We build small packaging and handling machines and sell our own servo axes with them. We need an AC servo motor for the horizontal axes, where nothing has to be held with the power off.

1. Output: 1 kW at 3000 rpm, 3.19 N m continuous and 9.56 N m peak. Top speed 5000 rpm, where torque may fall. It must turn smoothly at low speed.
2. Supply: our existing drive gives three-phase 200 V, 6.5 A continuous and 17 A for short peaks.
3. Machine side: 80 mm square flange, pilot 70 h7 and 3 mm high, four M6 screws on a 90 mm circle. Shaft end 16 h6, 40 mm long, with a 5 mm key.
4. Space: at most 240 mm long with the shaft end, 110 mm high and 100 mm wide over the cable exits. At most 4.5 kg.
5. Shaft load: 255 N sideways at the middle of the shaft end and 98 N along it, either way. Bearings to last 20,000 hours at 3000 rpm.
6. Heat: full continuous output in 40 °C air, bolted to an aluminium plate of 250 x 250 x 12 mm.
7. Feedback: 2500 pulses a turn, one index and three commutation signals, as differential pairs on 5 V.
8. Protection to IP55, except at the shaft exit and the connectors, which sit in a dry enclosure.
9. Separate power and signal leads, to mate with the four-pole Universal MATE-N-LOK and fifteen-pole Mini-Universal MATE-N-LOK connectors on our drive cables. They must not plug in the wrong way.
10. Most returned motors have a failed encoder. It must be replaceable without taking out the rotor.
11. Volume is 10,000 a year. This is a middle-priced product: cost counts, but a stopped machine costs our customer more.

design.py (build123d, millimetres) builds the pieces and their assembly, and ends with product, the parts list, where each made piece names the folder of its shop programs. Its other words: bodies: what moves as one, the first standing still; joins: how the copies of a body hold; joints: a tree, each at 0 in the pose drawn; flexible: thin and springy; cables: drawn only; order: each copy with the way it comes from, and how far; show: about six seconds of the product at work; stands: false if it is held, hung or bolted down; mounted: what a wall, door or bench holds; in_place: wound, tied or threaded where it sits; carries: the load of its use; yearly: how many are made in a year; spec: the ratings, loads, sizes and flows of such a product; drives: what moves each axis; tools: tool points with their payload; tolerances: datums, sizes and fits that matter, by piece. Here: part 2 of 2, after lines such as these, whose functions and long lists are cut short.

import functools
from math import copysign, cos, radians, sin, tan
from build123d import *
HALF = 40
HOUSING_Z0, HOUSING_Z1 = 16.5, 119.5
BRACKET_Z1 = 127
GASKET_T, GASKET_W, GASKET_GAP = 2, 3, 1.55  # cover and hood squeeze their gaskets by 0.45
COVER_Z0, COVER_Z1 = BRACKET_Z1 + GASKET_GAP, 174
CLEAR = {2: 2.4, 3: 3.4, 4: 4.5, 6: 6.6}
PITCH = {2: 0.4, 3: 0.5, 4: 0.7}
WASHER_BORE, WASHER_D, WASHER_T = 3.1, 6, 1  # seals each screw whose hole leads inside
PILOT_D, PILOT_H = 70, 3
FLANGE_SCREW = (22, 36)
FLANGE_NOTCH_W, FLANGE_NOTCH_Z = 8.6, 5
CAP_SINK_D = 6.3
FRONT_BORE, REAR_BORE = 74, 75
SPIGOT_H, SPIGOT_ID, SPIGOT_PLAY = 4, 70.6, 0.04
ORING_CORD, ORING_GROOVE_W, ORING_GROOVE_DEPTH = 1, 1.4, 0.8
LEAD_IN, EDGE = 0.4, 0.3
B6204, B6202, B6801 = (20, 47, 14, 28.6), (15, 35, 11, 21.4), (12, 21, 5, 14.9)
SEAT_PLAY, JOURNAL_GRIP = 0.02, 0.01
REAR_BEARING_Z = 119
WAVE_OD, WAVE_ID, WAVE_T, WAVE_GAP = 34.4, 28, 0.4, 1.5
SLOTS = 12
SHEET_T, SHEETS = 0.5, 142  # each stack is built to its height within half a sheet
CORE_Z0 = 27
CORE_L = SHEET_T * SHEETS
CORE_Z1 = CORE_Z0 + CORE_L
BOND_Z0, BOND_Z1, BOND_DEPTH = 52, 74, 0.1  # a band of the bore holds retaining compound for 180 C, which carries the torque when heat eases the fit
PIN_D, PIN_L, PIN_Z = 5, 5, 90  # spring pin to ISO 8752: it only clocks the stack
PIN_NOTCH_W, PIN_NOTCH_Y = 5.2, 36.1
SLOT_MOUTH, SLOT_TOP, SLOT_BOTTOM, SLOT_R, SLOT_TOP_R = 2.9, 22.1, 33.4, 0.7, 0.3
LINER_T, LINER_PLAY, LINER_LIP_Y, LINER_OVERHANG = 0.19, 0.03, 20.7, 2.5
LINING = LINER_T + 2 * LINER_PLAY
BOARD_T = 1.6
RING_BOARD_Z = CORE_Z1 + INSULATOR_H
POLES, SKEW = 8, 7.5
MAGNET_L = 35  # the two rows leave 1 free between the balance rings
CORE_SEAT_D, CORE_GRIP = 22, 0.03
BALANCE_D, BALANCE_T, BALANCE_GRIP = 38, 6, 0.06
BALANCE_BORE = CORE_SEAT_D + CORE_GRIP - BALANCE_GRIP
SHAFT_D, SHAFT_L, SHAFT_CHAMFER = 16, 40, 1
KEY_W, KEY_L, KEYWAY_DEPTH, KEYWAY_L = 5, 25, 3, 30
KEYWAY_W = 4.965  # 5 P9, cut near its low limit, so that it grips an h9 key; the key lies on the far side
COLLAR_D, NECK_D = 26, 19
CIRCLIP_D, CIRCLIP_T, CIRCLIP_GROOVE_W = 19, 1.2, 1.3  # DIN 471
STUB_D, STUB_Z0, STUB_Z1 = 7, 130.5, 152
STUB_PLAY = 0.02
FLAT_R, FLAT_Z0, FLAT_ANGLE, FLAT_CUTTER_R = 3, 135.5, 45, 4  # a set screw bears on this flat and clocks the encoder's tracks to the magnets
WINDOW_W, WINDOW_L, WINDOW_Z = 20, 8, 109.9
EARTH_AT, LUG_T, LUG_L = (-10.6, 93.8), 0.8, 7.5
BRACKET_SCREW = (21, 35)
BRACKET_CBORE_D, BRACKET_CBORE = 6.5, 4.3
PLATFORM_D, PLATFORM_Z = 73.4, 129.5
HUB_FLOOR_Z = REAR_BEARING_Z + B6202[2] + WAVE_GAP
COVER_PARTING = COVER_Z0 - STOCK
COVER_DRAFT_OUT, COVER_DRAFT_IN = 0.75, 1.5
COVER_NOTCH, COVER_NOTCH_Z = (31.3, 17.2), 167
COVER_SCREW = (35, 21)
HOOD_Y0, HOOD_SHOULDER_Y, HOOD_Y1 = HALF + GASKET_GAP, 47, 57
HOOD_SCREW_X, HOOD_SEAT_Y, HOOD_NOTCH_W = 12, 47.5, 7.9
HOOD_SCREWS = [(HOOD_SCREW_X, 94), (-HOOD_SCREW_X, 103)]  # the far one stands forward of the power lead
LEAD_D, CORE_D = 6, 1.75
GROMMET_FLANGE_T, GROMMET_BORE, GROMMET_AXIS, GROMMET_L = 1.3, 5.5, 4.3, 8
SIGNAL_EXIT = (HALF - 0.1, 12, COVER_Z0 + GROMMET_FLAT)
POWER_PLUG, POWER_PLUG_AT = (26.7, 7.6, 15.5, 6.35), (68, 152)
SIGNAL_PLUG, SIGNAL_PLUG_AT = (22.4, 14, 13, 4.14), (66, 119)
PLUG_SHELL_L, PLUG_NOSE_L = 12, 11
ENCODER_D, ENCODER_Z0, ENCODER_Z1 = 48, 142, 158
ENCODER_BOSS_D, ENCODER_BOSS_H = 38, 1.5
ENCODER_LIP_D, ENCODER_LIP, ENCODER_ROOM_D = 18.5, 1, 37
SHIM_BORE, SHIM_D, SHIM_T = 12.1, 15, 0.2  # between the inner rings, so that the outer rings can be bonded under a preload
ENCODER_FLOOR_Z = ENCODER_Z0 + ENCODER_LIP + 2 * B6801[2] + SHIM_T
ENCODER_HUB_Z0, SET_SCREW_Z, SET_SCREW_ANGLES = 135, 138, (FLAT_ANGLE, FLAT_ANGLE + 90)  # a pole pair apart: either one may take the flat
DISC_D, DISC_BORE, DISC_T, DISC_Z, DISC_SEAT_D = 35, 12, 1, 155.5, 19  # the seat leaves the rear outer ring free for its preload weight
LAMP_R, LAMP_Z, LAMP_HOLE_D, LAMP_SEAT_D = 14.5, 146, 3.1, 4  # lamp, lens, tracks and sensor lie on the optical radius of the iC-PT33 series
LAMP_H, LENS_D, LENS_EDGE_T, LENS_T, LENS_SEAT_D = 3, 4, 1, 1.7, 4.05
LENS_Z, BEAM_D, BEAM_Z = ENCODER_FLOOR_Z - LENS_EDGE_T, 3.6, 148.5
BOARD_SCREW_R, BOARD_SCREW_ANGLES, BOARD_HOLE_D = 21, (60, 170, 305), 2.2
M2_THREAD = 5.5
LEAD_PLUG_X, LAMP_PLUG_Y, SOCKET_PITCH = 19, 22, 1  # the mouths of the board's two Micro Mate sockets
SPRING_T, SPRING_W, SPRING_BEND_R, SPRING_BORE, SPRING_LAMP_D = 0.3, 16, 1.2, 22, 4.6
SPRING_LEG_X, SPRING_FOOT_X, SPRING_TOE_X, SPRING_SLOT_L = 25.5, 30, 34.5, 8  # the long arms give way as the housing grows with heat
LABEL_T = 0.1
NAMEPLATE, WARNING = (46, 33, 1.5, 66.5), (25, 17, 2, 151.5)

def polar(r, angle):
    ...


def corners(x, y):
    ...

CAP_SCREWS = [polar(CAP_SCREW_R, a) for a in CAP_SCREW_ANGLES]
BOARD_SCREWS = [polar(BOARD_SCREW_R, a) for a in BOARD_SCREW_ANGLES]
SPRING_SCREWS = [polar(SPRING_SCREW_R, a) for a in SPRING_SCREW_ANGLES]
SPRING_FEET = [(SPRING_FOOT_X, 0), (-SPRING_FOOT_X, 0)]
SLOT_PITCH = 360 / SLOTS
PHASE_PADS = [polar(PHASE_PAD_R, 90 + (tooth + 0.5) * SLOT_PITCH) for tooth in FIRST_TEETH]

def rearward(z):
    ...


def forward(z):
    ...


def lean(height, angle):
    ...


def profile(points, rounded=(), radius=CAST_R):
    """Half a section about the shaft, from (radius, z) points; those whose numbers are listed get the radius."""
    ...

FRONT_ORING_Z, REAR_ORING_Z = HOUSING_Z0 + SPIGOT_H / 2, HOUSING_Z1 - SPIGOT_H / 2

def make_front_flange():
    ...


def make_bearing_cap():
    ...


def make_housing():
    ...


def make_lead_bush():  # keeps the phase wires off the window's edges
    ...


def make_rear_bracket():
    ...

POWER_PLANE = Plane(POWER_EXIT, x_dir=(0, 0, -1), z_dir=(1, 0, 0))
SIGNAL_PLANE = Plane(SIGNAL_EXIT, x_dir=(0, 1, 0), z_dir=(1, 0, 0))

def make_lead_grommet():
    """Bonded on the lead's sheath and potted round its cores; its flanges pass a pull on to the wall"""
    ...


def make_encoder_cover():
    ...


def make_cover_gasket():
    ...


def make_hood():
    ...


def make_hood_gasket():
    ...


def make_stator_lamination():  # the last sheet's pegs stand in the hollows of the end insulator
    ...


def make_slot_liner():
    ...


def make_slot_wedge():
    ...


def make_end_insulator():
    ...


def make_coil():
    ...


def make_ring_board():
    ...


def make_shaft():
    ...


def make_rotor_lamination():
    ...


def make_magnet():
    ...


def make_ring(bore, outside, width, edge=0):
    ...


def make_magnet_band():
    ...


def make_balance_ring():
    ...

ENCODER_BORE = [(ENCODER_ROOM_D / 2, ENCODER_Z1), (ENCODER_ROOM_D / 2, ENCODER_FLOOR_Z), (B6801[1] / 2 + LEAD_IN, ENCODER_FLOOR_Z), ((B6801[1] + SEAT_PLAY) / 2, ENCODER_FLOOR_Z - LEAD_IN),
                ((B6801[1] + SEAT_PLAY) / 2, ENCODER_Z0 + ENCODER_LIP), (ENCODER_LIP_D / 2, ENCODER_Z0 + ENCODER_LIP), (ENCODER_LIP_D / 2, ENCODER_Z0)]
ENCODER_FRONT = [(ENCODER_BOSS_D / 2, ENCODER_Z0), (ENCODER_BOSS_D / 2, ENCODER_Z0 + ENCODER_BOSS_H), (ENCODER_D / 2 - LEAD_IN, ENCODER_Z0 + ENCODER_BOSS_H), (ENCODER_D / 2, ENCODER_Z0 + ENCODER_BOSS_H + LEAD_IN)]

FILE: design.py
def make_encoder_body():
    with BuildPart() as body:
        revolve(profile([*ENCODER_BORE, *ENCODER_FRONT, (ENCODER_D / 2, ENCODER_Z1)]), Axis.Z)
        with Locations(rearward(ENCODER_Z1)), Locations(*BOARD_SCREWS):
            Hole(2 / 2, M2_THREAD)
        with Locations(forward(ENCODER_Z0)):
            with Locations(*SPRING_SCREWS):
                Hole(2 / 2, M2_THREAD)
            with Locations((0, -LAMP_R)):
                CounterBoreHole(LAMP_HOLE_D / 2, LAMP_SEAT_D / 2, LAMP_Z - ENCODER_Z0)
        with Locations(rearward(ENCODER_FLOOR_Z)), Locations((0, -LAMP_R)):
            CounterBoreHole(BEAM_D / 2, LENS_SEAT_D / 2, ENCODER_FLOOR_Z - LENS_Z, ENCODER_FLOOR_Z - BEAM_Z)
    return body.part


HUB_R = (B6801[0] - SEAT_PLAY) / 2  # the thin inner rings slip on and are bonded, so that the bearings keep their clearance
ENCODER_HUB_Z1 = DISC_Z + DISC_T + 0.5
ENCODER_HUB = [(HUB_R - LEAD_IN, ENCODER_HUB_Z0), (HUB_R, ENCODER_HUB_Z0 + LEAD_IN), (HUB_R, ENCODER_FLOOR_Z), (HUB_R + 1, ENCODER_FLOOR_Z), (HUB_R + 1, ENCODER_FLOOR_Z + 0.5),
               (DISC_SEAT_D / 2, ENCODER_FLOOR_Z + 0.5), (DISC_SEAT_D / 2, DISC_Z), (DISC_BORE / 2 - 0.05, DISC_Z), (DISC_BORE / 2 - 0.05, ENCODER_HUB_Z1 - 0.3), (DISC_BORE / 2 - 0.35, ENCODER_HUB_Z1)]


def radial(angle, r, z):
    """A plane that faces outward at that angle and radius."""
    return Plane((*polar(r, angle), z), x_dir=(0, 0, 1), z_dir=(*polar(1, angle), 0))


def make_encoder_hub():
    with BuildPart() as hub:
        revolve(profile([*ENCODER_HUB, (STUB_D / 2, ENCODER_HUB_Z1), (STUB_D / 2, ENCODER_HUB_Z0 + LEAD_IN), (STUB_D / 2 + LEAD_IN, ENCODER_HUB_Z0)]), Axis.Z)
        with Locations(*[radial(a, HUB_R, SET_SCREW_Z) for a in SET_SCREW_ANGLES]):
            Hole(3 / 2, HUB_R - 2)
    return hub.part


def make_encoder_spring():
    leg, top = SPRING_LEG_X + SPRING_T / 2, ENCODER_Z0 - SPRING_T / 2
    half = [(SPRING_TOE_X, PLATFORM_Z + SPRING_T / 2), (leg, PLATFORM_Z + SPRING_T / 2), (leg, top)]
    with BuildPart() as spring:
        with BuildSketch(Plane.XZ):
            with BuildLine():
                FilletPolyline(*half, *[(-x, z) for x, z in half[::-1]], radius=SPRING_BEND_R + SPRING_T / 2)
            trace(line_width=SPRING_T)
        extrude(amount=SPRING_W / 2, both=True)
        with BuildSketch(forward(ENCODER_Z0)):
            Circle(ENCODER_BOSS_D / 2)
        extrude(amount=SPRING_T)
        with BuildSketch(rearward(PLATFORM_Z)):
            Circle(SPRING_BORE / 2)
            with Locations(*SPRING_SCREWS):
                Circle(CLEAR[2] / 2)
            with Locations((0, -LAMP_R)):
                Circle(SPRING_LAMP_D / 2)
            with Locations(*SPRING_FEET):
                SlotOverall(SPRING_SLOT_L, CLEAR[3], rotation=90)
        extrude(amount=ENCODER_Z0 - PLATFORM_Z, mode=Mode.SUBTRACT)
    return spring.part


def make_encoder_board():
    with BuildPart() as board:
        with BuildSketch():
            Circle(ENCODER_D / 2)
            with Locations(*BOARD_SCREWS):
                Circle(BOARD_HOLE_D / 2, mode=Mode.SUBTRACT)
        extrude(amount=BOARD_T)
    return board.part


def make_label(width, height, radius):
    with BuildPart() as label:
        with BuildSketch():
            RectangleRounded(width, height, radius)
        extrude(amount=LABEL_T)
    return label.part


def make_nameplate():
    return make_label(*NAMEPLATE[:3])


def make_warning_label():
    return make_label(*WARNING[:3])


# Bought parts


def ball_track(bearing, play=0):
    bore, outside, width, _ = bearing
    with BuildPart() as track, Locations((0, 0, width / 2)):
        Torus((bore + outside) / 4, 0.15 * (outside - bore) + play)
    return track.part


def make_inner_ring(bearing):
    bore, _, width, shoulder = bearing
    with BuildPart() as ring:
        add(make_ring(bore, shoulder, width, EDGE))
        add(ball_track(bearing, 0.03), mode=Mode.SUBTRACT)
    return ring.part


def make_outer_ring(bearing):
    _, outside, width, shoulder = bearing
    r0, r1, r2, edge = shoulder / 2 + 0.3, outside / 2 - (outside - shoulder) / 6, outside / 2, 0.5
    with BuildPart() as ring:
        revolve(profile([(r0, 0.3), (r1, 0.3), (r1, 0), (r2 - edge, 0), (r2, edge), (r2, width - edge), (r2 - edge, width), (r1, width), (r1, width - 0.3), (r0, width - 0.3)]), Axis.Z)
        add(ball_track(bearing))
    return ring.part


def make_o_ring(bore):
    with BuildPart() as ring:
        Torus((bore + ORING_CORD) / 2, ORING_CORD / 2)
    return ring.part


def make_circlip():
    with BuildPart() as clip:
        with BuildSketch():
            with Locations((0, -0.6)):
                Circle(CIRCLIP_D / 2 + 2)
            with Locations((2.6, 11.3), (-2.6, 11.3)):
                Circle(2.2)
                Circle(1, mode=Mode.SUBTRACT)
            Circle(CIRCLIP_D / 2, mode=Mode.SUBTRACT)
            Rectangle(1.2, CIRCLIP_D, align=(Align.CENTER, Align.MIN), mode=Mode.SUBTRACT)
        extrude(amount=CIRCLIP_T)
    return clip.part


def make_wave_washer():
    """Three waves, drawn 0.1 into the bearing and 0.1 into the bracket."""
    height, steps = WAVE_GAP + 0.2 - WAVE_T, 36
    with BuildPart() as washer:
        for first in (0, steps // 2):
            loft([Plane((*polar((WAVE_OD + WAVE_ID) / 4, a := 360 * k / steps), WAVE_GAP / 2 + height / 2 * cos(radians(3 * a))), x_dir=(*polar(1, a), 0), z_dir=(*polar(1, a + 90), 0))
                  * Face.make_rect((WAVE_OD - WAVE_ID) / 2, WAVE_T) for k in range(first, first + steps // 2 + 1)])
    return washer.part


def make_key():
    with BuildPart() as key:
        with BuildSketch(Plane.YZ):
            SlotOverall(KEY_L, KEY_W, rotation=90)
        extrude(amount=KEY_W)
    return key.part


def make_spring_pin():
    with BuildPart() as pin:
        add(make_ring(PIN_D - 2, PIN_D + 0.02, PIN_L, EDGE))
        with BuildSketch():
            Rectangle(0.6, PIN_D, align=(Align.CENTER, Align.MIN))
        extrude(amount=PIN_L, mode=Mode.SUBTRACT)
    return pin.part


def shank(d, length):
    return [(0, -length), (0.38 * d, -length), (d / 2, 0.12 * d - length)]


def make_cap_screw(d, length):
    head, key = {3: (5.5, 2.5), 4: (7, 3)}[d]
    with BuildPart() as screw:
        revolve(profile([*shank(d, length), (d / 2, 0), (head / 2, 0), (head / 2, 0.9 * d), (head / 2 - 0.1 * d, d), (0, d)]), Axis.Z)
        with BuildSketch(rearward(d)):
            RegularPolygon(key / 2, 6, major_radius=False)
        extrude(amount=-0.55 * d, mode=Mode.SUBTRACT)
    return screw.part


def cross_recess(d, z):
    with BuildPart() as recess:
        Cone(0.2 * d, 0.52 * d, 0.5 * d, align=(Align.CENTER, Align.CENTER, Align.MAX))
        with BuildSketch():
            Rectangle(2 * d, 0.22 * d)
            Rectangle(0.22 * d, 2 * d)
        extrude(amount=-d, mode=Mode.INTERSECT)
    return Pos(0, 0, z) * recess.part


def make_pan_screw(d, length):
    head, height = {2: (4, 1.6), 3: (5.6, 2.4)}[d]
    with BuildPart() as screw:
        revolve(profile([*shank(d, length), (d / 2, 0), (head / 2, 0), (head / 2, height), (0, height)], (5,), 0.55 * height), Axis.Z)
        add(cross_recess(d, height), mode=Mode.SUBTRACT)
    return screw.part


def make_countersunk_screw(d, length):
    with BuildPart() as screw:
        revolve(profile([*shank(d, length), (d / 2, (d - CAP_SINK_D) / 2), (CAP_SINK_D / 2 - 0.2, -0.2), (CAP_SINK_D / 2 - 0.2, 0), (0, 0)]), Axis.Z)
        add(cross_recess(d, 0), mode=Mode.SUBTRACT)
    return screw.part


def make_set_screw(d, length):
    with BuildPart() as screw:
        revolve(profile([*shank(d, length), (d / 2, 0), (0, 0)]), Axis.Z)
        with BuildSketch():
            RegularPolygon(d / 4, 6, major_radius=False)
        extrude(amount=-0.39 * length, mode=Mode.SUBTRACT)
    return screw.part


def make_lamp():
    with BuildPart() as lamp:
        revolve(profile([(0, 0), (1.9, 0), (1.9, 1), (1.5, 1), (1.5, LAMP_H), (0, LAMP_H)], (4,), 0.3), Axis.Z)
        with BuildSketch(), Locations((1.25, 0), (-1.25, 0)):
            Rectangle(0.5, 0.5)
        extrude(amount=-4)
    return lamp.part


def make_lens():
    with BuildPart() as lens:
        with BuildSketch(Plane.XZ):
            with BuildLine():
                Polyline((0, LENS_T), (0, 0), (LENS_D / 2, 0), (LENS_D / 2, LENS_EDGE_T))
                TangentArc((0, LENS_T), (LENS_D / 2, LENS_EDGE_T), tangent=(1, 0))
            make_face()
        revolve(axis=Axis.Z)
    return lens.part


def make_earth_lug():
    with BuildPart() as lug:
        with BuildSketch():
            Circle(3)
            Rectangle(6, 3, align=(Align.MIN, Align.CENTER))
            Circle(1.6, mode=Mode.SUBTRACT)
        extrude(amount=LUG_T)
        with BuildSketch(Plane.YZ.offset(LUG_L)), Locations((0, 1.5)):
            Circle(1.5)
        extrude(amount=-3.5)
    return lug.part


def plug_body(width, height, length):
    """The back shell, which grips the lead's sheath at z = 0, and the housing in front of it."""
    with BuildPart() as body:
        with BuildSketch():
            RectangleRounded(LEAD_D + 3, LEAD_D + 1.6, 2)
        with BuildSketch(rearward(PLUG_SHELL_L)):
            RectangleRounded(width, height, 1)
        loft()
        with BuildSketch(rearward(PLUG_SHELL_L)):
            RectangleRounded(width, height, 1)
        extrude(amount=length)
    return body.part


def plug_latch(side, face):
    """A latch on the wall at x = side: its barb catches the mating cap, and a finger on its tail frees it."""
    with BuildPart() as latch:
        with BuildSketch(Plane.XZ):
            Polygon(*[(side + x, face + z) for x, z in ((-0.1, -5), (2.2, -5), (2.2, -11), (3.3, -11), (3.3, 8), (2.6, 8), (1.2, 5.5), (1.2, 5), (2.2, 5), (2.2, -3.5), (-0.1, -3.5))], align=None)
        extrude(amount=2, both=True)
    return latch.part


def make_power_plug():
    """The flats on the first two sleeves let it in one way only; the earth pin, at the other end, is the longest."""
    width, height, length, pitch = POWER_PLUG
    face, ways = PLUG_SHELL_L + length, [((k - 1.5) * pitch, 0) for k in range(4)]
    with BuildPart() as plug:
        add(plug_body(width, height, length))
        with BuildSketch(rearward(face)):
            with Locations(*ways):
                Circle(2.7)
                Circle(1.8, mode=Mode.SUBTRACT)
            with Locations((-pitch, 2.3)):
                Rectangle(2 * pitch, 1, align=(Align.CENTER, Align.MIN), mode=Mode.SUBTRACT)
        extrude(amount=PLUG_NOSE_L)
        for k, (x, y) in enumerate(ways):
            with Locations((x, y, face)):
                Cylinder(1.05, PLUG_NOSE_L - (0.5 if k == 3 else 2.5), align=(Align.CENTER, Align.CENTER, Align.MIN))
        with PolarLocations(0, 2):
            add(plug_latch(width / 2, face))
    return plug.part


def make_signal_plug():
    """The latch on top and one cut corner on every sleeve let it in one way only."""
    width, height, length, pitch = SIGNAL_PLUG
    face = PLUG_SHELL_L + length
    with BuildPart() as plug:
        add(plug_body(width, height, length))
        with BuildSketch(rearward(face)), GridLocations(pitch, pitch, 5, 3):
            Polygon((1.7, -1.7), (1.7, 1.7), (-1.7, 1.7), (-1.7, -0.8), (-0.8, -1.7), align=None)
            Circle(1.2, mode=Mode.SUBTRACT)
        extrude(amount=PLUG_NOSE_L)
        with BuildSketch(rearward(face)), GridLocations(pitch, pitch, 5, 3):
            Circle(0.5)
        extrude(amount=PLUG_NOSE_L - 2)
        add(plug_latch(height / 2, face), rotation=(0, 0, 90))
    return plug.part


MOTOR = Location(Plane((0, 0, HALF), x_dir=(-1, 0, 0), z_dir=(0, 1, 0)))


def at(x=0, y=0, z=0, turn=0):
    return MOTOR * Pos(x, y, z) * Rot(0, 0, turn)


def facing_front(x, y, z):
    return MOTOR * Pos(x, y, z) * Rot(0, 180, 0)


def facing_up(x, y, z):
    return MOTOR * Location(Plane((x, y, z), x_dir=(-1, 0, 0), z_dir=(0, 1, 0)))


def on_side(x, z, draft=0):
    return MOTOR * Pos(x, 0, z) * Rot(0, draft - 90, 0)


def on_floor(plug, x, z):
    return MOTOR * Pos(x, plug[1] / 2 - HALF, z) * Rot(0, 90, 0)


def row_turn(row):
    return (row - 0.5) * SKEW


if __name__ == "__main__":
    stator_sheet, rotor_sheet, liner, coil, magnet = make_stator_lamination(), make_rotor_lamination(), make_slot_liner(), make_coil(), make_magnet()
    insulator, wedge, balance_ring, washer = make_end_insulator(), make_slot_wedge(), make_balance_ring(), make_ring(WASHER_BORE, WASHER_D, WASHER_T)
    small_inner, small_outer, grommet = make_inner_ring(B6801), make_outer_ring(B6801), make_lead_grommet()
    encoder_bearings = [ENCODER_Z0 + ENCODER_LIP + k * (B6801[2] + SHIM_T) for k in range(2)]
    m4x20, m3x10, m3x45, sunk = make_cap_screw(4, 20), make_cap_screw(3, 10), make_cap_screw(3, 45), make_countersunk_screw(3, 10)
    m3x12, pan_m3x4, pan_m2x5, grub = make_cap_screw(3, 12), make_pan_screw(3, 4), make_pan_screw(2, 5), make_set_screw(3, 4)
    assembly = Compound(children=[
        at() * make_front_flange(),  # Front flange-1
        at() * make_bearing_cap(),  # Bearing cap-1
        at() * make_housing(),  # Housing-1
        at() * make_rear_bracket(),  # Rear bracket-1
        at() * make_encoder_cover(),  # Encoder cover-1
        at(z=BRACKET_Z1 - (GASKET_T - GASKET_GAP) / 2) * make_cover_gasket(),  # Cover gasket-1
        at() * make_hood(),  # Hood-1
        facing_up(0, HALF - (GASKET_T - GASKET_GAP) / 2, 0) * make_hood_gasket(),  # Hood gasket-1
        facing_up(0, HALF, WINDOW_Z) * make_lead_bush(),  # Lead bush-1
        facing_up(0, PIN_NOTCH_Y, PIN_Z) * make_spring_pin(),  # Stator pin-1
        on_side(-HALF, NAMEPLATE[3]) * make_nameplate(),  # Nameplate-1
        on_side(lean(WARNING[3] - COVER_PARTING, COVER_DRAFT_OUT) - HALF, WARNING[3], COVER_DRAFT_OUT) * make_warning_label(),  # Warning label-1
        *[at(z=CORE_Z0 + k * SHEET_T) * stator_sheet for k in range(SHEETS)],  # Stator lamination
        *[at(z=CORE_Z0 - LINER_OVERHANG, turn=(k + 0.5) * SLOT_PITCH) * liner for k in range(SLOTS)],  # Slot liner
        *[at(turn=(k + 0.5) * SLOT_PITCH) * Pos(0, SLOT_TOP + LINING, CORE_Z0 + CORE_L / 2) * Rot(-90, 0, 0) * wedge for k in range(SLOTS)],  # Slot wedge
        facing_front(0, 0, CORE_Z0) * insulator,  # End insulator-1
        at(z=CORE_Z1) * insulator,  # End insulator-2
        *[at(turn=k * SLOT_PITCH) * coil for k in range(SLOTS)],  # Coil
        at(z=RING_BOARD_Z) * make_ring_board(),  # Ring board-1
        at() * make_shaft(),  # Shaft-1
        at(SHAFT_D / 2 - KEYWAY_DEPTH, 0, KEYWAY_L - SHAFT_L - KEY_L / 2) * make_key(),  # Key-1
        *[at(z=CORE_Z0 + (k + (row := 2 * k // SHEETS)) * SHEET_T) * Rot(180 * row, 0, 0) * rotor_sheet for k in range(SHEETS)],  # Rotor lamination
        *[at(z=CORE_Z0 + (row + 0.5) * CORE_L / 2 - MAGNET_L / 2, turn=row_turn(row) + k * 360 / POLES) * magnet for row in range(2) for k in range(POLES)],  # Magnet
        at(z=CORE_Z0) * make_magnet_band(),  # Magnet band-1
        at(z=CORE_Z0 - BALANCE_T) * balance_ring,  # Balance ring-1
        facing_front(0, 0, CORE_Z1 + BALANCE_T) * balance_ring,  # Balance ring-2
        at() * make_inner_ring(B6204),  # Front bearing inner ring-1
        at() * make_outer_ring(B6204),  # Front bearing outer ring-1
        at(z=-CIRCLIP_T) * make_circlip(),  # Circlip-1
        at(z=REAR_BEARING_Z) * make_inner_ring(B6202),  # Rear bearing inner ring-1
        at(z=REAR_BEARING_Z) * make_outer_ring(B6202),  # Rear bearing outer ring-1
        at(z=HUB_FLOOR_Z - WAVE_GAP) * make_wave_washer(),  # Wave washer-1
        at(z=FRONT_ORING_Z) * make_o_ring(FRONT_BORE - 2 * ORING_CORD),  # Front O-ring-1
        at(z=REAR_ORING_Z) * make_o_ring(REAR_BORE - 2 * ORING_CORD),  # Rear O-ring-1
        at() * make_encoder_body(),  # Encoder body-1
        at() * make_encoder_hub(),  # Encoder hub-1
        *[at(z=z) * small_inner for z in encoder_bearings],  # Encoder bearing inner ring
        *[at(z=z) * small_outer for z in encoder_bearings],  # Encoder bearing outer ring
        at(z=encoder_bearings[1] - SHIM_T) * make_ring(SHIM_BORE, SHIM_D, SHIM_T),  # Encoder shim-1
        at(z=DISC_Z) * make_ring(DISC_BORE, DISC_D, DISC_T),  # Encoder code disc-1
        at(0, -LAMP_R, LAMP_Z - 1) * make_lamp(),  # Encoder lamp-1
        at(0, -LAMP_R, LENS_Z) * make_lens(),  # Encoder lens-1
        at(z=ENCODER_Z1) * make_encoder_board(),  # Encoder board-1
        at() * make_encoder_spring(),  # Encoder spring-1
        *[MOTOR * Location(plane) * grommet for plane in (POWER_PLANE, SIGNAL_PLANE)],  # Lead grommet
        on_floor(POWER_PLUG, *POWER_PLUG_AT) * make_power_plug(),  # Power plug-1
        on_floor(SIGNAL_PLUG, *SIGNAL_PLUG_AT) * make_signal_plug(),  # Encoder plug-1
        facing_up(EARTH_AT[0], HALF, EARTH_AT[1]) * Rot(0, 0, 180) * make_earth_lug(),  # Earth lug-1
        facing_up(EARTH_AT[0], HALF + LUG_T, EARTH_AT[1]) * pan_m3x4,  # Earth screw-1
        *[facing_front(x, y, FLANGE_NOTCH_Z) * m4x20 for x, y in corners(*FLANGE_SCREW)],  # Flange screw, thread lock
        *[facing_front(x, y, -PILOT_H) * sunk for x, y in CAP_SCREWS],  # Cap screw, thread lock
        *[at(x, y, BRACKET_Z1 - BRACKET_CBORE) * washer for x, y in corners(*BRACKET_SCREW)],  # Bracket sealing washer
        *[at(x, y, BRACKET_Z1 - BRACKET_CBORE + WASHER_T) * m3x10 for x, y in corners(*BRACKET_SCREW)],  # Bracket screw, thread lock
        *[at(x, y, COVER_NOTCH_Z) * washer for x, y in corners(*COVER_SCREW)],  # Cover sealing washer
        *[at(x, y, COVER_NOTCH_Z + WASHER_T) * m3x45 for x, y in corners(*COVER_SCREW)],  # Cover screw, thread lock
        *[facing_up(x, HOOD_SEAT_Y, z) * washer for x, z in HOOD_SCREWS],  # Hood sealing washer
        *[facing_up(x, HOOD_SEAT_Y + WASHER_T, z) * m3x12 for x, z in HOOD_SCREWS],  # Hood screw, thread lock
        *[at(x, y, PLATFORM_Z + SPRING_T) * pan_m3x4 for x, y in SPRING_FEET],  # Spring foot screw, thread lock
        *[facing_front(x, y, ENCODER_Z0 - SPRING_T) * pan_m2x5 for x, y in SPRING_SCREWS],  # Spring screw, thread lock
        *[at(x, y, ENCODER_Z1 + BOARD_T) * pan_m2x5 for x, y in BOARD_SCREWS],  # Board screw, thread lock
        *[MOTOR * Location(radial(a, r + 4, SET_SCREW_Z)) * grub for a, r in zip(SET_SCREW_ANGLES, (FLAT_R, (STUB_D - STUB_PLAY) / 2))],  # Set screw, thread lock
    ])


def world(x, y, z):
    return [-x, z, y + HALF]


def way(x, y, z):
    return [-x, z, y]


def copies(name, count):
    return [f"{name}-{k + 1}" for k in range(count)]


def locked(screw, count):
    return copies(f"{screw}, thread lock", count)


def put(names, side, travel):
    return {"put": names if isinstance(names, list) else [names], "from": side, "travel": travel}


def stack(sheets):
    """The die builds it, a sheet a stroke."""
    return [{"put": sheets[:1]}, *[put(sheet, REAR, 2) for sheet in sheets[1:]]]


def lead(d, finish, *points):
    """A cable in the frame, from pairs of a place and a heading."""
    return {"d": d, "finish": finish, "through": [["frame", world(*place), way(*heading)] for place, heading in points]}


def in_grommet(plane, across):
    """A core's last two points: in through the wall, then round the elbow into the sheath."""
    u, v = across
    return [(tuple(plane.from_local_coords(place)), tuple(plane.from_local_coords(heading) - plane.origin))
            for place, heading in (((u, v, -2), (0, 0, 1)), ((-6.3, v, GROMMET_AXIS + u), (-1, 0, 0)))]


def sheath(plane, plug, plug_at, *points):
    """A flying lead, from inside its grommet to the back shell of its plug."""
    out = tuple(-plane.x_dir)
    return lead(LEAD_D, "black plastic", *[(tuple(plane.from_local_coords((x, 0, GROMMET_AXIS))), out) for x in (0, -GROMMET_L)], *points,
                ((plug_at[0], plug[1] / 2 - HALF, plug_at[1]), (1, 0, 0)))


def phase_core(finish, pad, heading, x, across):
    """From the ring board up through the bush, and under the hood into the grommet."""
    return lead(CORE_D, finish, ((*PHASE_PADS[pad], WIRE_Z), heading), ((x, 34.5, WIRE_Z), (0, 1, 0)), ((x, 39.5, WIRE_Z - 0.3), (0.05, 1, -0.2)), *in_grommet(POWER_PLANE, across))


def fit(d, z, size, **more):
    """A toleranced round face about the shaft's axis."""
    return {"at": [0, -d / 2, z], "size": size, **more}


def thread(d, pitch, z0, z1):
    return [{"male": True, "d": d, "pitch": pitch, "from": [0, 0, z0], "to": [0, 0, z1]}]


FRONT, REAR, ABOVE = way(0, 0, -1), way(0, 0, 1), way(0, 1, 0)
STATOR_SHEETS, ROTOR_SHEETS = copies("Stator lamination", SHEETS), copies("Rotor lamination", SHEETS)
ROTOR_ROWS = ROTOR_SHEETS[:SHEETS // 2], ROTOR_SHEETS[SHEETS // 2:]
LINERS, WEDGES, COILS, MAGNETS = copies("Slot liner", SLOTS), copies("Slot wedge", SLOTS), copies("Coil", SLOTS), copies("Magnet", 2 * POLES)
BONDED = range(round((BOND_Z0 - CORE_Z0) / SHEET_T), round((BOND_Z1 - CORE_Z0) / SHEET_T))
WIRE_Z = RING_BOARD_Z + BOARD_T + CORE_D / 2
CORE_PLACES = corners(0.9, 0.9)
PLUG_Z = ENCODER_Z1 + BOARD_T + 2
# ISO 286 bands, counted from the sizes as drawn
SEAT_H7, BORE_K7, KEYWAY_P9 = [-SEAT_PLAY, 0.025 - SEAT_PLAY], [-0.021, 0.009], [KEY_W - KEYWAY_W + limit for limit in (-0.042, -0.012)]
JOURNAL_20K6, JOURNAL_15K6 = [0.002 - JOURNAL_GRIP, 0.015 - JOURNAL_GRIP], [0.001 - JOURNAL_GRIP, 0.012 - JOURNAL_GRIP]

product = {
    "name": "AC servo motor, 80 mm flange, 1 kW",
    "yearly": 10000,
    "pieces": {
        "Front flange": {"folder": "front_flange", "material": "aluminium A380", "finish": "aluminium"},
        "Bearing cap": {"folder": "bearing_cap", "material": "aluminium 6061-T6", "finish": "aluminium"},
        "Housing": {"folder": "housing", "material": "aluminium 6063-T6", "finish": "black paint"},
        "Rear bracket": {"folder": "rear_bracket", "material": "aluminium A380", "finish": "black paint"},
        "Encoder cover": {"folder": "encoder_cover", "material": "aluminium A380", "finish": "black paint"},
        "Hood": {"folder": "hood", "material": "aluminium A380", "finish": "black paint"},
        "Cover gasket": {"folder": "cover_gasket", "material": "rubber FKM", "finish": "black rubber"},
        "Hood gasket": {"folder": "hood_gasket", "material": "rubber FKM", "finish": "black rubber"},
        "Lead bush": {"folder": "lead_bush", "material": "PBT-GF30 V0", "finish": "#d9c98f plastic"},
        "Lead grommet": {"folder": "lead_grommet", "material": "rubber FKM", "finish": "black rubber"},
        "Nameplate": {"folder": "nameplate", "material": "PET", "finish": "#e4e6e4 plastic"},
        "Warning label": {"folder": "warning_label", "material": "PET", "finish": "white plastic"},
        "Stator lamination": {"folder": "stator_lamination", "material": "electrical steel M400-50A", "finish": "steel"},
        "Slot wedge": {"folder": "slot_wedge", "material": "PET", "finish": "#efe9d8 plastic"},  # polyester laminate DMD of class F, like the liner
        "End insulator": {"folder": "end_insulator", "material": "PPS-GF40", "finish": "#d9c98f plastic"},  # V0 by its nature
        "Coil": {"folder": "coil", "material": "copper", "finish": "copper", "flexible": True},
        "Ring board": {"folder": "ring_board", "material": "FR4", "finish": "green plastic"},
        "Shaft": {"folder": "shaft", "material": "steel C45", "finish": "steel"},
        "Rotor lamination": {"folder": "rotor_lamination", "material": "electrical steel M400-50A", "finish": "steel"},
        "Balance ring": {"folder": "balance_ring", "material": "brass C360", "finish": "brass"},
        "Encoder body": {"folder": "encoder_body", "material": "aluminium 6061-T6", "finish": "aluminium"},
        "Encoder hub": {"folder": "encoder_hub", "material": "stainless steel 303", "finish": "stainless steel"},
        "Encoder spring": {"folder": "encoder_spring", "material": "stainless spring steel 301", "finish": "stainless steel"},
        "Encoder board": {"folder": "encoder_board", "material": "FR4", "finish": "green plastic"},
        "Slot liner": {"bought": "polyester insulating laminate DMD, class F 155 C, 0.19, slit 76 wide", "material": "PET", "finish": "#efe9d8 plastic", "grams": 0.6},
        "Magnet": {"bought": "NdFeB magnet N45SH, bread loaf 12.4 x 3 x 35, nickel plated", "material": "NdFeB", "finish": "nickel", "grams": 8.3},
        "Magnet band": {"bought": "aramid roving, wound on wet with epoxy", "material": "aramid", "finish": "#c9b23c plastic", "grams": 2.6, "flexible": True},
        "Key": {"bought": "parallel key DIN 6885 A 5x5x25", "material": "steel", "finish": "steel", "grams": 4.7},
        "Stator pin": {"bought": "slotted spring pin ISO 8752 5x5", "material": "spring steel", "finish": "blackened steel", "grams": 0.5},
        **{f"{place} sealing washer": {"bought": "sealing washer 3.1 x 6 x 1, soft aluminium", "material": "aluminium", "finish": "aluminium", "grams": 0.06} for place in ("Bracket", "Cover", "Hood")},
        "Circlip": {"bought": "circlip DIN 471 20x1.2", "material": "spring steel", "finish": "blackened steel", "grams": 1.3, "flexible": True},
        "Wave washer": {"bought": "bearing preload wave washer 34.4 x 28 x 0.4, free height 3, 90 N at 1.5", "material": "spring steel", "finish": "blackened steel", "grams": 1, "flexible": True},
        # Both rotor bearings have shields and C3 clearance; all four are filled with polyurea grease for 150 C.
        "Front bearing inner ring": {"bought": "BEARING 6204"},
        "Front bearing outer ring": {"bought": "BEARING 6204"},
        "Rear bearing inner ring": {"bought": "BEARING 6202"},
        "Rear bearing outer ring": {"bought": "BEARING 6202"},
        "Encoder bearing inner ring": {"bought": "BEARING 6801"},
        "Encoder bearing outer ring": {"bought": "BEARING 6801"},
        "Front O-ring": {"bought": "ORING 72x1", "material": "rubber FKM"},
        "Rear O-ring": {"bought": "ORING 73x1", "material": "rubber FKM"},
        "Encoder code disc": {"bought": "encoder code disc, chrome on glass, 35 x 12 x 1, 2500 lines, index and 8-pole commutation tracks, optical radius 14.5", "material": "glass", "finish": "clear", "grams": 2.1},
        "Encoder lamp": {"bought": "point-source infrared LED, 0.05 emitter, flat window, 3 mm, 850 nm, 20 mA, for 125 C", "material": "epoxy", "finish": "clear", "grams": 0.2},
        "Encoder lens": {"bought": "aspheric collimating lens 4 across, back focus 6", "material": "glass", "finish": "clear", "grams": 0.05},
        "Encoder shim": {"bought": "shim ring 12 x 15 x 0.2", "material": "spring steel", "finish": "steel", "grams": 0.1},
        "Power plug": {"bought": "plug Universal MATE-N-LOK with back shell, 4 poles, keyed and latching, earth pin first, 600 V 19 A", "material": "PA6", "finish": "white plastic", "grams": 9},
        "Encoder plug": {"bought": "plug Mini-Universal MATE-N-LOK with back shell, 15 poles, keyed and latching", "material": "PA6", "finish": "white plastic", "grams": 9},
        "Earth lug": {"bought": "toothed ring terminal M3 for 1.3 mm2", "material": "copper", "finish": "tin", "grams": 0.4},
        "Earth screw": {"bought": "ISO7045 M3x4"},
        "Flange screw, thread lock": {"bought": "ISO4762 M4x20", "finish": "blackened steel"},
        "Cap screw, thread lock": {"bought": "countersunk cross-head screw ISO 7046 M3x10", "material": "steel", "finish": "blackened steel", "grams": 0.6, "threads": thread(3, PITCH[3], -1.7, -10)},
        "Bracket screw, thread lock": {"bought": "ISO4762 M3x10", "finish": "blackened steel"},
        "Cover screw, thread lock": {"bought": "ISO4762 M3x45", "finish": "blackened steel"},
        "Hood screw, thread lock": {"bought": "ISO4762 M3x12", "finish": "blackened steel"},
        "Spring foot screw, thread lock": {"bought": "ISO7045 M3x4"},
        "Spring screw, thread lock": {"bought": "ISO7045 M2x5"},
        "Board screw, thread lock": {"bought": "ISO7045 M2x5"},
        "Set screw, thread lock": {"bought": "ISO4026 M3x4"},
    },
    "bodies": {
        "frame": ["Housing-1"],
        "rotor": ["Shaft-1", "Key-1", *ROTOR_SHEETS, *MAGNETS, "Magnet band-1", *copies("Balance ring", 2), "Front bearing inner ring-1", "Rear bearing inner ring-1", "Circlip-1",
                  "Encoder hub-1", *copies("Encoder bearing inner ring", 2), "Encoder shim-1", "Encoder code disc-1", *locked("Set screw", 2)],
    },

    "joins": [
        *[[a, b, "press"] for sheets in (STATOR_SHEETS, *ROTOR_ROWS) for a, b in zip(sheets, sheets[1:])],
        *[[sheet, "Housing-1", "glue" if k in BONDED else "press"] for k, sheet in enumerate(STATOR_SHEETS)],
        *[[liner, STATOR_SHEETS[0], "glue"] for liner in LINERS],
        *[[wedge, liner, "glue"] for wedge, liner in zip(WEDGES, LINERS)],
        ["End insulator-1", STATOR_SHEETS[0], "glue"], ["End insulator-2", STATOR_SHEETS[-1], "glue"],
        *[[coil, "Ring board-1", "solder"] for coil in COILS],
        ["Ring board-1", "End insulator-2", "glue"],
        *[[sheet, "Shaft-1", "press"] for sheet in ROTOR_SHEETS],
        *[[ring, "Shaft-1", "press"] for ring in copies("Balance ring", 2)],
        *[[magnet, ROTOR_SHEETS[(1 + k // POLES * 2) * SHEETS // 4], "glue"] for k, magnet in enumerate(MAGNETS)],
        *[[magnet, "Magnet band-1", "glue"] for magnet in MAGNETS],
        ["Key-1", "Shaft-1", "press"],  # gripped by its two flanks only
        ["Stator pin-1", "Housing-1", "press"], ["Lead bush-1", "Housing-1", "glue"],
        ["Front bearing inner ring-1", "Shaft-1", "press"], ["Rear bearing inner ring-1", "Shaft-1", "press"], ["Circlip-1", "Shaft-1", "snap"],
        *[[ring, "Encoder hub-1", "glue"] for ring in copies("Encoder bearing inner ring", 2)],
        *[[ring, "Encoder body-1", "glue"] for ring in copies("Encoder bearing outer ring", 2)],
        ["Encoder code disc-1", "Encoder hub-1", "glue"], ["Encoder lamp-1", "Encoder body-1", "glue"], ["Encoder lens-1", "Encoder body-1", "glue"],
        ["Nameplate-1", "Housing-1", "glue"], ["Warning label-1", "Encoder cover-1", "glue"],
    ],
    "joints": [{"name": "shaft", "type": "hinge", "on": "frame", "moves": "rotor", "at": world(0, 0, B6204[2] / 2), "axis": FRONT}],
    "drives": [{"joint": "shaft", "by": [STATOR_SHEETS[0], "Magnet-1"], "rated": 3.19, "peak": 9.56, "speed": 30000, "brake": False}],
    "tools": [{"on": "Shaft-1", "at": world(0, 0, -SHAFT_L / 2), "payload_kg": 26}],
    # Supply: the servo drive, in its own cabinet, gives both rails and holds the fuses and the overload protection; its stop input takes the torque off.
    # Power: 3 x 200 V, 5.7 A rated, 17 A peak; power plug (19 A), a lead of four 1.3 mm2 ETFE cores in a sheath, both for 150 C, ring board, twelve coils in star.
    # Earth: the lead's fourth core to the lug on the housing, and on through bare seats and screws.
    # Encoder: 5 V, 0.2 A; encoder plug, a screened lead of seven pairs, the keyed socket on the encoder board, two wires to the lamp; AWG 28 in ETFE, sheath and sockets for 125 C. A, B, Z, U, V and W go back as RS-422 pairs, drawn as one grey bundle.
    "cables": [
        sheath(POWER_PLANE, POWER_PLUG, POWER_PLUG_AT, ((29.7, 40.8, 132), (0.72, -0.44, 0.53)), ((41, 30.8, 139.4), (0.6, -0.73, 0.32)), ((47, 13, 144.3), (0, -1, 0.15)), ((47, -15, 148.5), (0, -1, 0.15))),
        phase_core("red plastic", 0, (-1, 0.9, 0), 0, CORE_PLACES[2]), phase_core("white plastic", 1, (0.4, 1, 0), -2.5, CORE_PLACES[1]), phase_core("black plastic", 2, (0.25, 1, 0), -5.5, CORE_PLACES[0]),
        lead(CORE_D, "#6fae3a plastic", ((EARTH_AT[0] + LUG_L, HALF + 1.5, EARTH_AT[1]), (1, 0, 0)), ((3.6, 43.3, 99.2), (0.45, 0.3, 1)), *in_grommet(POWER_PLANE, CORE_PLACES[3])),
        sheath(SIGNAL_PLANE, SIGNAL_PLUG, SIGNAL_PLUG_AT, ((44.2, -12, 128), (0, -1, -0.45))),
        lead(3, "grey plastic", *[((x, 0, PLUG_Z), (1, 0, 0)) for x in (LEAD_PLUG_X, 22)], ((31.5, 3.5, 151.8), (0, 0.5, -1)), ((29.5, 9, 142.5), (0, 0.5, -1)),
             *[((SIGNAL_EXIT[0] + x, *SIGNAL_EXIT[1:]), (1, 0, 0)) for x in (-0.5, GROMMET_AXIS)]),
        *[lead(0.8, colour, ((LEAD_PLUG_X, -pin, PLUG_Z), (1, 0, 0)), ((26.5 + pin, -2, 152), (0, 0.7, -1)), ((26.5 + pin, 6, 141), (0, 0.7, -1)), *in_grommet(SIGNAL_PLANE, across))
          for pin, colour, across in ((5 * SOCKET_PITCH, "red plastic", (-2, -0.6)), (6 * SOCKET_PITCH, "black plastic", (-2, 0.6)))],
        *[lead(0.8, colour, ((x, -LAMP_R, LAMP_Z - 5), (0, 0, -1)), ((x, -21, 137.5), (0, -1, 0)), ((x, -27, 146), (0, 0, 1)), ((x, -27, 157), (0, 0, 1)), ((copysign(SOCKET_PITCH / 2, x), -LAMP_PLUG_Y, PLUG_Z), (0, 1, 0)))
          for x, colour in ((1.25, "red plastic"), (-1.25, "black plastic"))],
    ],
    "order": [
        {"group": "stator", "steps": [
            *stack(STATOR_SHEETS), put(LINERS, REAR, 80), put("End insulator-1", FRONT, 10), put("End insulator-2", REAR, 10),
            *[{"put": [coil], "in_place": "wound"} for coil in COILS], put(WEDGES, REAR, 90), put("Ring board-1", REAR, 10)]},
        {"group": "flange", "steps": [{"put": ["Front flange-1"]}, put("Front O-ring-1", REAR, 10), put(["Front bearing inner ring-1", "Front bearing outer ring-1"], FRONT, 20)]},
        {"group": "front core", "steps": stack(ROTOR_ROWS[0])}, {"group": "rear core", "steps": stack(ROTOR_ROWS[1])},
        {"group": "rotor", "steps": [
            {"put": ["Shaft-1"]}, put("Balance ring-1", REAR, 135), put("@front core", REAR, 130), put("@rear core", REAR, 95), put("Balance ring-2", REAR, 55),
            *[put(magnet, way(*polar(1, row_turn(k // POLES) + k * 360 / POLES), 0), 10) for k, magnet in enumerate(MAGNETS)],
            {"put": ["Magnet band-1"], "in_place": "wound"},
            put(["Rear bearing inner ring-1", "Rear bearing outer ring-1"], REAR, 40),
            put("@flange", FRONT, 65), put("Circlip-1", FRONT, 45), put("Bearing cap-1", FRONT, 45), put(locked("Cap screw", 3), FRONT, 15)]},
        {"group": "bracket", "steps": [{"put": ["Rear bracket-1"]}, put("Rear O-ring-1", FRONT, 10), put("Wave washer-1", FRONT, 20)]},
        {"group": "encoder spindle", "steps": [
            # The inner rings are held against the hub's shoulder while their retaining compound, for 180 C, sets.
            {"put": ["Encoder hub-1"]}, put(["Encoder bearing inner ring-2", "Encoder bearing outer ring-2"], FRONT, 20), put("Encoder shim-1", FRONT, 20),
            put(["Encoder bearing inner ring-1", "Encoder bearing outer ring-1"], FRONT, 20)]},
        {"group": "encoder", "steps": [
            # The bond of the outer rings sets under a weight of 15 N on the rear one.
            {"put": ["Encoder body-1"]}, put("Encoder lens-1", REAR, 10), put("@encoder spindle", REAR, 30),
            # While its glue is wet, the disc is turned until its index lies over the first set screw, and its track is centred within 0.005 under a camera.
            put("Encoder code disc-1", REAR, 10), put("Encoder lamp-1", FRONT, 15),
            # The board is shifted in the play of its screws to the best signal, then locked.
            put("Encoder board-1", REAR, 10), put(locked("Board screw", 3), REAR, 10), put("Encoder spring-1", FRONT, 15), put(locked("Spring screw", 3), FRONT, 20)]},
        {"group": "cover", "steps": [{"put": ["Encoder cover-1"]}, put("Lead grommet-2", FRONT, 15)]},
        {"put": ["Housing-1"]}, put("@stator", REAR, 110), put("Stator pin-1", ABOVE, 10), put("Lead bush-1", ABOVE, 10),
        # The power lead comes ready made. Its cores go down through the bush, and are soldered to the ring board from the open rear end.
        put("Hood gasket-1", ABOVE, 10), put("Earth lug-1", ABOVE, 10), put("Earth screw-1", ABOVE, 10), put("Lead grommet-1", ABOVE, 10), put("Power plug-1", ABOVE, 10),
        put("Hood-1", ABOVE, 15), put(copies("Hood sealing washer", 2), ABOVE, 15), put(locked("Hood screw", 2), ABOVE, 25),
        put("@bracket", REAR, 15), put(copies("Bracket sealing washer", 4), REAR, 15), put(locked("Bracket screw", 4), REAR, 20),
        put("@rotor", FRONT, 140), put(locked("Flange screw", 4), FRONT, 30),
        # The first set screw finds the shaft's flat. The motor is then spun, and the encoder is trimmed in its spring's slots until track U meets the winding's voltage.
        put("@encoder", REAR, 30), *[put(screw, way(*polar(1, a), 0), 45) for screw, a in zip(locked("Set screw", 2), SET_SCREW_ANGLES)], put(locked("Spring foot screw", 2), REAR, 40),
        put("Cover gasket-1", REAR, 45), put("@cover", REAR, 45), put(copies("Cover sealing washer", 4), REAR, 10), put(locked("Cover screw", 4), REAR, 55), put("Encoder plug-1", ABOVE, 10),
        put(["Nameplate-1", "Warning label-1"], way(-1, 0, 0), 10), put("Key-1", way(1, 0, 0), 10),
    ],
    "tolerances": {
        "Front flange": {"datums": [[HALF - 2, 0, 0], [PILOT_D / 2, 0, -PILOT_H / 2]],
                         "features": [fit(PILOT_D, -PILOT_H / 2, "h7", ra=1.6), fit(B6204[1] + SEAT_PLAY, B6204[2] / 2, SEAT_H7, position=0.03, ra=1.6),
                                      fit(FRONT_BORE - SPIGOT_PLAY, HOUSING_Z0 + 0.6, "js6", position=0.04)]},
        "Rear bracket": {"datums": [[HALF - 1, 0, HOUSING_Z1], [(REAR_BORE - SPIGOT_PLAY) / 2, 0, HOUSING_Z1 - 0.6]],
                         "features": [fit(REAR_BORE - SPIGOT_PLAY, HOUSING_Z1 - 0.6, "js6"), fit(B6202[1] + SEAT_PLAY, REAR_BEARING_Z + B6202[2] / 2, SEAT_H7, position=0.03, ra=1.6)]},
        "Housing": {"general": "ISO 2768-mK", "features": [fit(REAR_BORE, (CORE_Z0 + BOND_Z0) / 2, BORE_K7, ra=1.6), fit(REAR_BORE, (BOND_Z1 + HOUSING_Z1) / 2, BORE_K7, ra=1.6),
                                                           fit(FRONT_BORE, FRONT_ORING_Z, "H7", ra=1.6)]},
        "Balance ring": {"features": [fit(BALANCE_BORE, BALANCE_T / 2, "H6")]},
        "Shaft": {"general": "ISO 2768-mK", "datums": [[0, B6204[0] / 2, B6204[2] / 2], [0, COLLAR_D / 2 - 1, B6204[2]]],
                  "features": [fit(SHAFT_D, -SHAFT_L / 2, "h6", position=0.02, ra=0.8), fit(B6204[0] + JOURNAL_GRIP, B6204[2] / 2, JOURNAL_20K6, ra=0.8),
                               fit(B6202[0] + JOURNAL_GRIP, REAR_BEARING_Z + B6202[2] / 2, JOURNAL_15K6, position=0.01, ra=0.8),
                               fit(CORE_SEAT_D + CORE_GRIP, CORE_Z0 + CORE_L / 2, "js6", position=0.02), fit(STUB_D - STUB_PLAY, ENCODER_Z0, "js6", position=0.02),
                               {"at": [SHAFT_D / 2 - KEYWAY_DEPTH / 2, 0, KEYWAY_L - SHAFT_L], "size": KEYWAY_P9}]},
        "Encoder hub": {"features": [fit(STUB_D, ENCODER_Z0, "H7"), fit(2 * HUB_R, ENCODER_FLOOR_Z - B6801[2], "js7")]},
        "Encoder body": {"features": [fit(B6801[1] + SEAT_PLAY, ENCODER_FLOOR_Z - B6801[2], "JS7")]},
    },
    "show": [{"move": {"shaft": 90}, "seconds": 1}, {"move": {"shaft": -90}, "seconds": 1}, {"move": {"shaft": 990}, "seconds": 3, "steady": True}, {"move": {"shaft": 1080}, "seconds": 1}],
    "carries": [{"on": ["Shaft-1"], "newtons": 255}],
    "stands": False,
    "mounted": ["Front flange-1"],
    # The IP number holds apart from the plugs and the gap round the shaft, which has no seal in this version
    # The size is the motor's own, without its leads and their plugs.
    "spec": {"size": [2 * HALF, SHAFT_L + COVER_Z1, HALF + HOOD_Y1], "grams": 3800, "volts": 200, "watts": 1000, "ip": 55, "rpm": 3000,
             "mates": [["Front flange-1", "PCD 90"]],
             "loads": [{"joint": "shaft", "newton_metres": 9.56}, {"on": "Shaft-1", "newtons": 98, "way": REAR, "at": world(0, 0, -SHAFT_L)}]},
}
